Builders of routers, small mills and linear stages need a housing bracket that joins the flanged nut of a 20 mm ball screw to the moving carriage. It must hold the nut in line, stop it turning and pass its thrust to the carriage in both directions. Builders buy the nut, screw shaft and fasteners separately. Their carriages are already drilled and have no dowel holes, so the bracket must fit them as they are. It works among chips and water-based coolant, and the axis reverses all day.

We make linear-motion parts. We have saws, lathes, machining centres, grinding and an assembly bench. Regular suppliers provide bar, plate, castings, forgings, extrusions, mouldings, sheet work, heat treatment and surface finishing.

| Item | Target or limit |
|---|---|
| Volume | 10,000 a year |
| Factory cost | 8 euros at most |
| Nut (DIN 69051, size 20) | Barrel 36 g6, about 41 long; flange 58 diameter, 10 thick, flats 44 apart and parallel to the carriage |
| Flange holes | Six of 6.6 on a 47 circle, three a side at 0° and ±45° from the line parallel to the carriage |
| Carriage holes | Four of 6.6, 48 across × 24 along the screw; M6 screws stand 10 to 11 proud of the plate |
| Carriage face to screw axis | 22, within 0.2 before shimming |
| Room | 70 across, 50 from the carriage face, 45 along the screw behind the flange |
| Mass | 200 g at most |
| Screw lead | 5 or 10 |
| Working thrust | 3 kN either way, without shifting on the carriage |
| Overload | 4.5 kN without yielding |
| Nut seat | Square to the screw within 0.05 across the flange |
| Surface | No corrosion that spoils the seats in coolant |

Sizes in mm.

**Design reasoning**

## What the thrust does 22 mm from the carriage

The axis height is fixed, so 3 kN of thrust tips the carriage joint with 3 kN × 22 mm = 66 N m. At 4.5 kN it is 99 N m. The thrust reverses, so both the flange joint and the carriage joint must stay clamped in either direction.

Torque is a small load. With the 10 mm lead and 90% efficiency, 3 kN needs 3 kN × 10 mm / (2π × 0.9) = 5.3 N m, and the bracket reacts the same amount.

There are no dowel holes, so friction under four M6 screws carries all the thrust into the carriage. That joint will limit the design sooner than the metal does.

## A block round the barrel

| Layout | Result |
|---|---|
| Plate bracket: upright plate on a flat foot | The barrel comes within 22 − 18 = 4 mm of the carriage. A flat foot under it is at most 4 mm thick, so the M6 screws get less than one diameter of thread. Rejected. |
| Split clamp gripping the barrel | Squeezes the nut and can upset its ball clearance. It adds pinch screws, though the flange already has six holes. Rejected. |
| Closed block, flange screwed to its front face | Thick metal beside the barrel takes the carriage screws, and nothing squeezes the nut. Chosen. |

A block that fills the room, 70 × 50 × 45 mm, would weigh about 290 g in aluminium with its bore and holes cut. That is over the limit, so I trim the outline to what the nut and screws need:

- **Height 44 mm.** The top and base lie level with the flange's flats. This leaves 3.95 mm of wall over and under the bore.
- **Width 62 mm.** The flange has 2 mm to spare each side, and 4 mm of metal stands outside each carriage thread.
- **Top corners cut 12 mm at 45°.** The cut passes 29 mm from the axis, which is the flange's own radius. Metal beyond it would support nothing.
- **Length 40 mm.** The block covers nearly all of the barrel. The carriage holes are centred, 8 mm from each end.

The finished block has a volume of about 57.5 cm³.

## Aluminium, with the hole already in the stock

| Route | Mass | Result |
|---|---|---|
| Steel or iron block | 57.5 cm³ × 7.85 = 450 g in steel; iron is little lighter | Over the limit |
| Aluminium die casting | About 155 g | Needs draft, and the bore, seats and threads must still be cut. Threads may open pores. |
| Milled from solid aluminium bar | About 155 g | Turns roughly 120 g more metal into chips per piece |
| Hollow aluminium extrusion, sawn and milled | 57.5 cm³ × 2.7 = 155 g | Chosen |

The outline is constant along the screw, so one die gives the corner cuts and a rough hole. At 10,000 a year the die serves more than 400 m of section annually. The 8 euro aim decides for extrusion over solid bar.

| Piece | Material | Process | What the process asks of the shape |
|---|---|---|---|
| Housing, 1 off | Aluminium 6061-T6, clear anodised | Hollow extrusion, sawn, milled in three set-ups | One section throughout, rounded extruded edges, parallel faces to grip, no close fit left as extruded |
| Friction shim, 1 off | Steel sheet nickel-plated with diamond grit, 0.1 mm thick in all | Cut, then plated, by suppliers | Flat, with a plain outline and holes free of burrs |

The extruded hole is 34.5 mm, leaving 0.8 mm a side for the finishing cuts. The blank is sawn to 41.5 mm so that both ends can be faced. The four upper long edges have a 1 mm radius, and machined edges are broken 0.4 mm.

## Seating the nut

The bore is 36.1 mm, plain and right through. A 36 g6 barrel can be 35.975 mm, so play reaches 0.125 mm, or about 0.06 mm either side of centre. The nut slides in by hand after anodising. The front face, not the bore, sets its squareness, so bore, face and bolt circle are cut in one set-up.

Six M6 threads match the flange. An M6 × 20 screw passes the 10 mm flange and enters 10 mm. Less the 0.4 mm countersink, 9.6 mm engages. Full thread runs 15 mm deep, so 5 mm is spare.

At 8.5 N m each screw clamps with about 8.5 / (0.18 × 0.006) = 8 kN. Six screws hold 48 kN against 3 kN of pull. With that pull taken off, at a friction of 0.15 on the 23.5 mm bolt radius, they resist 45 × 0.15 × 23.5 = 159 N m of turning, far above 5.3 N m.

## Blind holes that nearly meet

The front carriage holes point straight at the level flange holes, whose threads begin 19 mm above the base. This settles the carriage thread depth:

- Full thread is 12 mm deep. The tap's run-out takes 2.5 mm, chip room 1.5 mm and the drill point 1.5 mm, so the hole ends at 17.5 mm.
- That leaves 1.5 mm under the level flange threads. A 15 mm thread would put the drill point at 20.5 mm and break into them.
- The same front holes pass the lower flange threads with 1.4 mm of metal between.

The friction shim under the base takes 0.1 mm of the screws' 10 to 11 mm. They enter 9.9 to 10.9 mm, stop at least 1.1 mm short of the run-out and engage at least 9.5 mm.

## Holding the carriage by friction

On bare, dry faces, four screws at 8 kN and a friction of 0.15 hold 4 × 8 × 0.15 = 4.8 kN, or 1.6 times the working thrust. Tipping adds 66 N m / 24 mm = 2.75 kN to one row, about 1.4 kN a screw, so the preload keeps the joint closed.

Oil that lowers friction to 0.09 cuts that grip to 2.9 kN, below the working thrust, and at 4.5 kN even the dry joint has only 0.3 kN in hand. So a single friction shim, steel coated with diamond grit, lies between base and carriage and bites into both. The 3 kN needs a friction of 3 / 32 = 0.09 and the 4.5 kN needs 0.14. I count 0.3 for the grit on oily faces, which gives 4 × 8 × 0.3 = 9.6 kN.

The shim is 60 × 38 mm, 1 mm inside the block's outline all round, with four holes of 6.6. Its 0.1 mm lifts the axis to 22.1 mm. With 0.063 mm for play, 0.027 mm for machining, the bore's size included, and 0.01 mm for the shim's own thickness, the axis stays between 22 and 22.2 mm. It is never below 22, so plain shims are needed only under the end supports. Under the block, a plain shim would add a joint without grit.

For thread strength I count half the thread's cylinder as metal: π × 6 × 9.5 / 2 = 90 mm². At a shear yield near 140 MPa it holds 12.6 kN. At 4.5 kN thrust the worst screw sees at most 8 + 99 / (24 × 2) = 10.1 kN.

The side walls are narrowest level with the axis, where about 800 mm² remains beside the bore and flange holes. Even if all 4.5 kN crossed there, the mean shear would be 5.6 MPa.

## Cutting order and fitting

The first set-up faces the rear. The second mills the base and taps its four holes. The third works from that base, so the axis height is taken from the face that meets the friction shim, and is held within 0.027 mm. Clear anodising, about 10 µm, protects the aluminium from coolant; the bore and threads allow for the film.

The factory packs the friction shim with the block, adds no other bought parts and assembles nothing. On the machine:

1. Leave the nut on its screw, so that no balls fall out.
2. Pass the block over the screw's end, tapped face towards the flange, and slide it onto the barrel.
3. Tighten the six flange screws crosswise.
4. Mount the screw in its end supports.
5. Put the friction shim between carriage and block, fit the carriage screws loosely, run the carriage to both ends and set the height with plain shims under the end supports, never under the block.
6. Tighten the carriage screws on clean, dry faces.

## Check against the brief

| Target | Verdict |
|---|---|
| 10,000 a year | Not shown: one die and three set-ups suit it, but the machining time per piece has to be worked out and set against the machining centres' free hours |
| 8 euros | Not costed, and the friction shim adds to it; blank, machining, anodising and shim have to be priced before release. Served by the hollow extrusion, the single machined piece and the absence of dowels and inserts |
| Nut and flange holes | Met: bore 36.1, six M6 on 47 at the given angles |
| Carriage holes and screws | Met: four M6 at 48 × 24, full thread 12 deep |
| Axis 22 within 0.2 | To be tested: nominal 22.1 on the friction shim, play takes 0.063 and the shim's thickness 0.01, which leaves 0.027 for machining |
| Room 70 × 50 × 45 | Met: 62 × 44.1 × 40 with the friction shim |
| 200 g | Met: about 157 g with the friction shim |
| Leads of 5 and 10 | Met: 159 N m of grip against 5.3 N m |
| 3 kN without shifting | To be tested with oil on the faces: 9.6 kN calculated at a friction of 0.3 on the friction shim. Bare oily faces would hold only 2.9 kN |
| 4.5 kN without yielding | To be tested: mean stresses and threads have margin, but the thin webs need a proof load |
| Seat square within 0.05 | To be tested on first pieces |
| Coolant | To be tested on anodised pieces, clamped on the friction shim, whose grit pierces the film |

These weak spots remain:

- **Friction joint.** The 9.6 kN rests on a friction of 0.3 that is not yet proved. The four screws press the shim at only about 15 MPa on average, and the grit has to bite through both oil and anodising. The shim's grip on oily faces has to be tested under reversing thrust before release, and its price counts towards the 8 euros.
- **Thin webs.** The 1.4 and 1.5 mm between holes follow from the two fixed hole patterns and the depth that the carriage screws need. They call for careful drilling. Their fatigue life isn't shown: with 3 kN reversing all day, the peak stress at the webs and thread roots has to be worked out and compared with the alloy's fatigue strength.
- **Screw length.** A carriage screw entering more than 12 mm jams in the run-out and may not clamp.
- **Flange level with the base.** Only the friction shim's 0.1 mm keeps the flange clear of the carriage's face, and play and machining can use that up. A carriage plate that extends over the flange needs a relief. As 22 − 44/2 = 0 for any bracket at the nominal height, and carriages are to be used as they are, the buyer must say whether any plate reaches that far.

design.py (build123d, millimetres) builds the pieces and their assembly, and ends with product, the parts list, where each made piece names the folder of its shop programs. Its other words: bodies: what moves as one, the first standing still; order: each copy with the way it comes from, and how far; stands: false if it is held, hung or bolted down; mounted: what a wall, door or bench holds; part_of: the larger machine; yearly: how many are made in a year; spec: the ratings, loads, sizes and flows of such a product.

FILE: design.py
from build123d import *


# Block
WIDTH = 62
HEIGHT = 44
LENGTH = 40
CORNER_CUT = 12  # both top corners, at 45 degrees
CORNER_RADIUS = 1  # the four extruded long edges
EDGE_BREAK = 0.4  # every machined edge

# Seat of the ball nut, DIN 69051 size 20
AXIS_HEIGHT = 22
BORE = 36.1  # slip fit on the barrel of 36
BOLT_CIRCLE = 47
BOLT_STEP = 45
BOLT_ANGLES = [side + k * BOLT_STEP for side in (0, 180) for k in (-1, 0, 1)]

# Carriage screws, centred on the base; they enter 9.9 to 10.9 and hold the thrust by friction
BASE_PITCH_ACROSS = 48
BASE_PITCH_ALONG = 24

# Friction shim between base and carriage, coated with diamond grit
SHIM = 0.1  # lifts the axis to 22.1
SHIM_INSET = 1  # inside the block's outline all round
SHIM_HOLE = 6.6  # as in the carriage

# Blind tapped holes, ISO metric M6 x 1
THREAD = 6
PITCH = 1
TAP_DRILL = THREAD - PITCH
COUNTERSINK = 6.8  # 90 degrees
FLANGE_THREAD_DEPTH = 15  # full thread
BASE_THREAD_DEPTH = 12  # full thread
TAP_LEAD = 2.5 * PITCH  # run-out beyond the full thread, left by a tap of form C
CHIP_ROOM = 1.5 * PITCH  # drilled beyond the tap's tip
DRILL_POINT = 0.3 * TAP_DRILL  # cone of 118 degrees


def outline():
    """The six-sided section, with its base on the x axis."""
    with BuildSketch() as section:
        Rectangle(WIDTH, HEIGHT, align=(Align.CENTER, Align.MIN))
        chamfer(section.vertices().group_by(Axis.Y)[-1], CORNER_CUT)
        fillet(section.vertices().sort_by(Axis.Y)[2:], CORNER_RADIUS)
        chamfer(section.vertices().group_by(Axis.Y)[0], EDGE_BREAK)
    return section.sketch


def tapped_hole(depth):
    """Countersink, full thread to depth, run-out, chip room and drill point, from the origin down."""
    tapped = depth + TAP_LEAD
    drilled = tapped + CHIP_ROOM
    with BuildPart() as hole:
        with BuildSketch(Plane.XZ):
            Polygon((0, 0), (COUNTERSINK / 2, 0), (THREAD / 2, (THREAD - COUNTERSINK) / 2),
                    (THREAD / 2, -depth), (TAP_DRILL / 2, -tapped),
                    (TAP_DRILL / 2, -drilled), (0, -drilled - DRILL_POINT), align=None)
        revolve(axis=Axis.Z)
    return hole.part


def make_housing():
    """Base on z = 0, flange face on y = 0."""
    flange_face = Plane((0, 0, AXIS_HEIGHT), x_dir=(1, 0, 0), z_dir=(0, -1, 0))
    base_face = Plane((0, LENGTH / 2, 0), x_dir=(1, 0, 0), z_dir=(0, 0, -1))
    with BuildPart() as housing:
        with BuildSketch(Plane.XZ):
            add(outline())
        extrude(amount=-LENGTH)
        with Locations(flange_face):
            Hole(BORE / 2)  # the only opening in the rear face
        chamfer(housing.faces().filter_by(Plane.XZ).edges(), EDGE_BREAK)
        with Locations(flange_face):
            with Locations([Vector(BOLT_CIRCLE / 2, 0).rotate(Axis.Z, a) for a in BOLT_ANGLES]):
                add(tapped_hole(FLANGE_THREAD_DEPTH), mode=Mode.SUBTRACT)
        with Locations(base_face):
            with GridLocations(BASE_PITCH_ACROSS, BASE_PITCH_ALONG, 2, 2):
                add(tapped_hole(BASE_THREAD_DEPTH), mode=Mode.SUBTRACT)
    return housing.part


def make_shim():
    """Top on z = 0, centred on the origin."""
    with BuildPart() as shim:
        with BuildSketch():
            Rectangle(WIDTH - 2 * SHIM_INSET, LENGTH - 2 * SHIM_INSET)
            with GridLocations(BASE_PITCH_ACROSS, BASE_PITCH_ALONG, 2, 2):
                Circle(SHIM_HOLE / 2, mode=Mode.SUBTRACT)
        extrude(amount=-SHIM)
    return shim.part


if __name__ == "__main__":
    housing = make_housing()
    shim = make_shim()
    assembly = Compound(children=[
        Location((0, 0, 0)) * housing,  # Housing-1
        Location((0, LENGTH / 2, 0)) * shim,  # Shim-1
    ])

product = {
    "name": "Ball screw nut housing, size 20",
    "yearly": 10000,
    "part_of": "ball screw axis of a machine tool",
    "pieces": {"Housing": {"folder": "housing", "material": "aluminium 6061-T6", "finish": "anodised aluminium"},
               "Shim": {"folder": "shim", "material": "steel", "finish": "nickel-plated steel"}},
    "bodies": {"housing": ["Housing-1", "Shim-1"]},
    "order": [{"put": ["Shim-1"]}, {"put": ["Housing-1"], "from": [0, 0, 1], "travel": 50}],
    "stands": False,  # bolted to the carriage
    "mounted": ["Housing-1", "Shim-1"],
    "spec": {
        "size": [WIDTH, LENGTH, HEIGHT + SHIM],
        "grams": 157,
        "mates": [["Housing-1", "nut housing 20", [0, 0, AXIS_HEIGHT], [0, -1, 0]],
                  ["Housing-1", f"M{THREAD}"],
                  ["Housing-1", f"holes {BASE_PITCH_ACROSS} x {BASE_PITCH_ALONG}"]],
        "loads": [{"on": "Housing-1", "newtons": 3000, "way": [0, 1, 0], "at": [0, 0, AXIS_HEIGHT]}],
    },
}
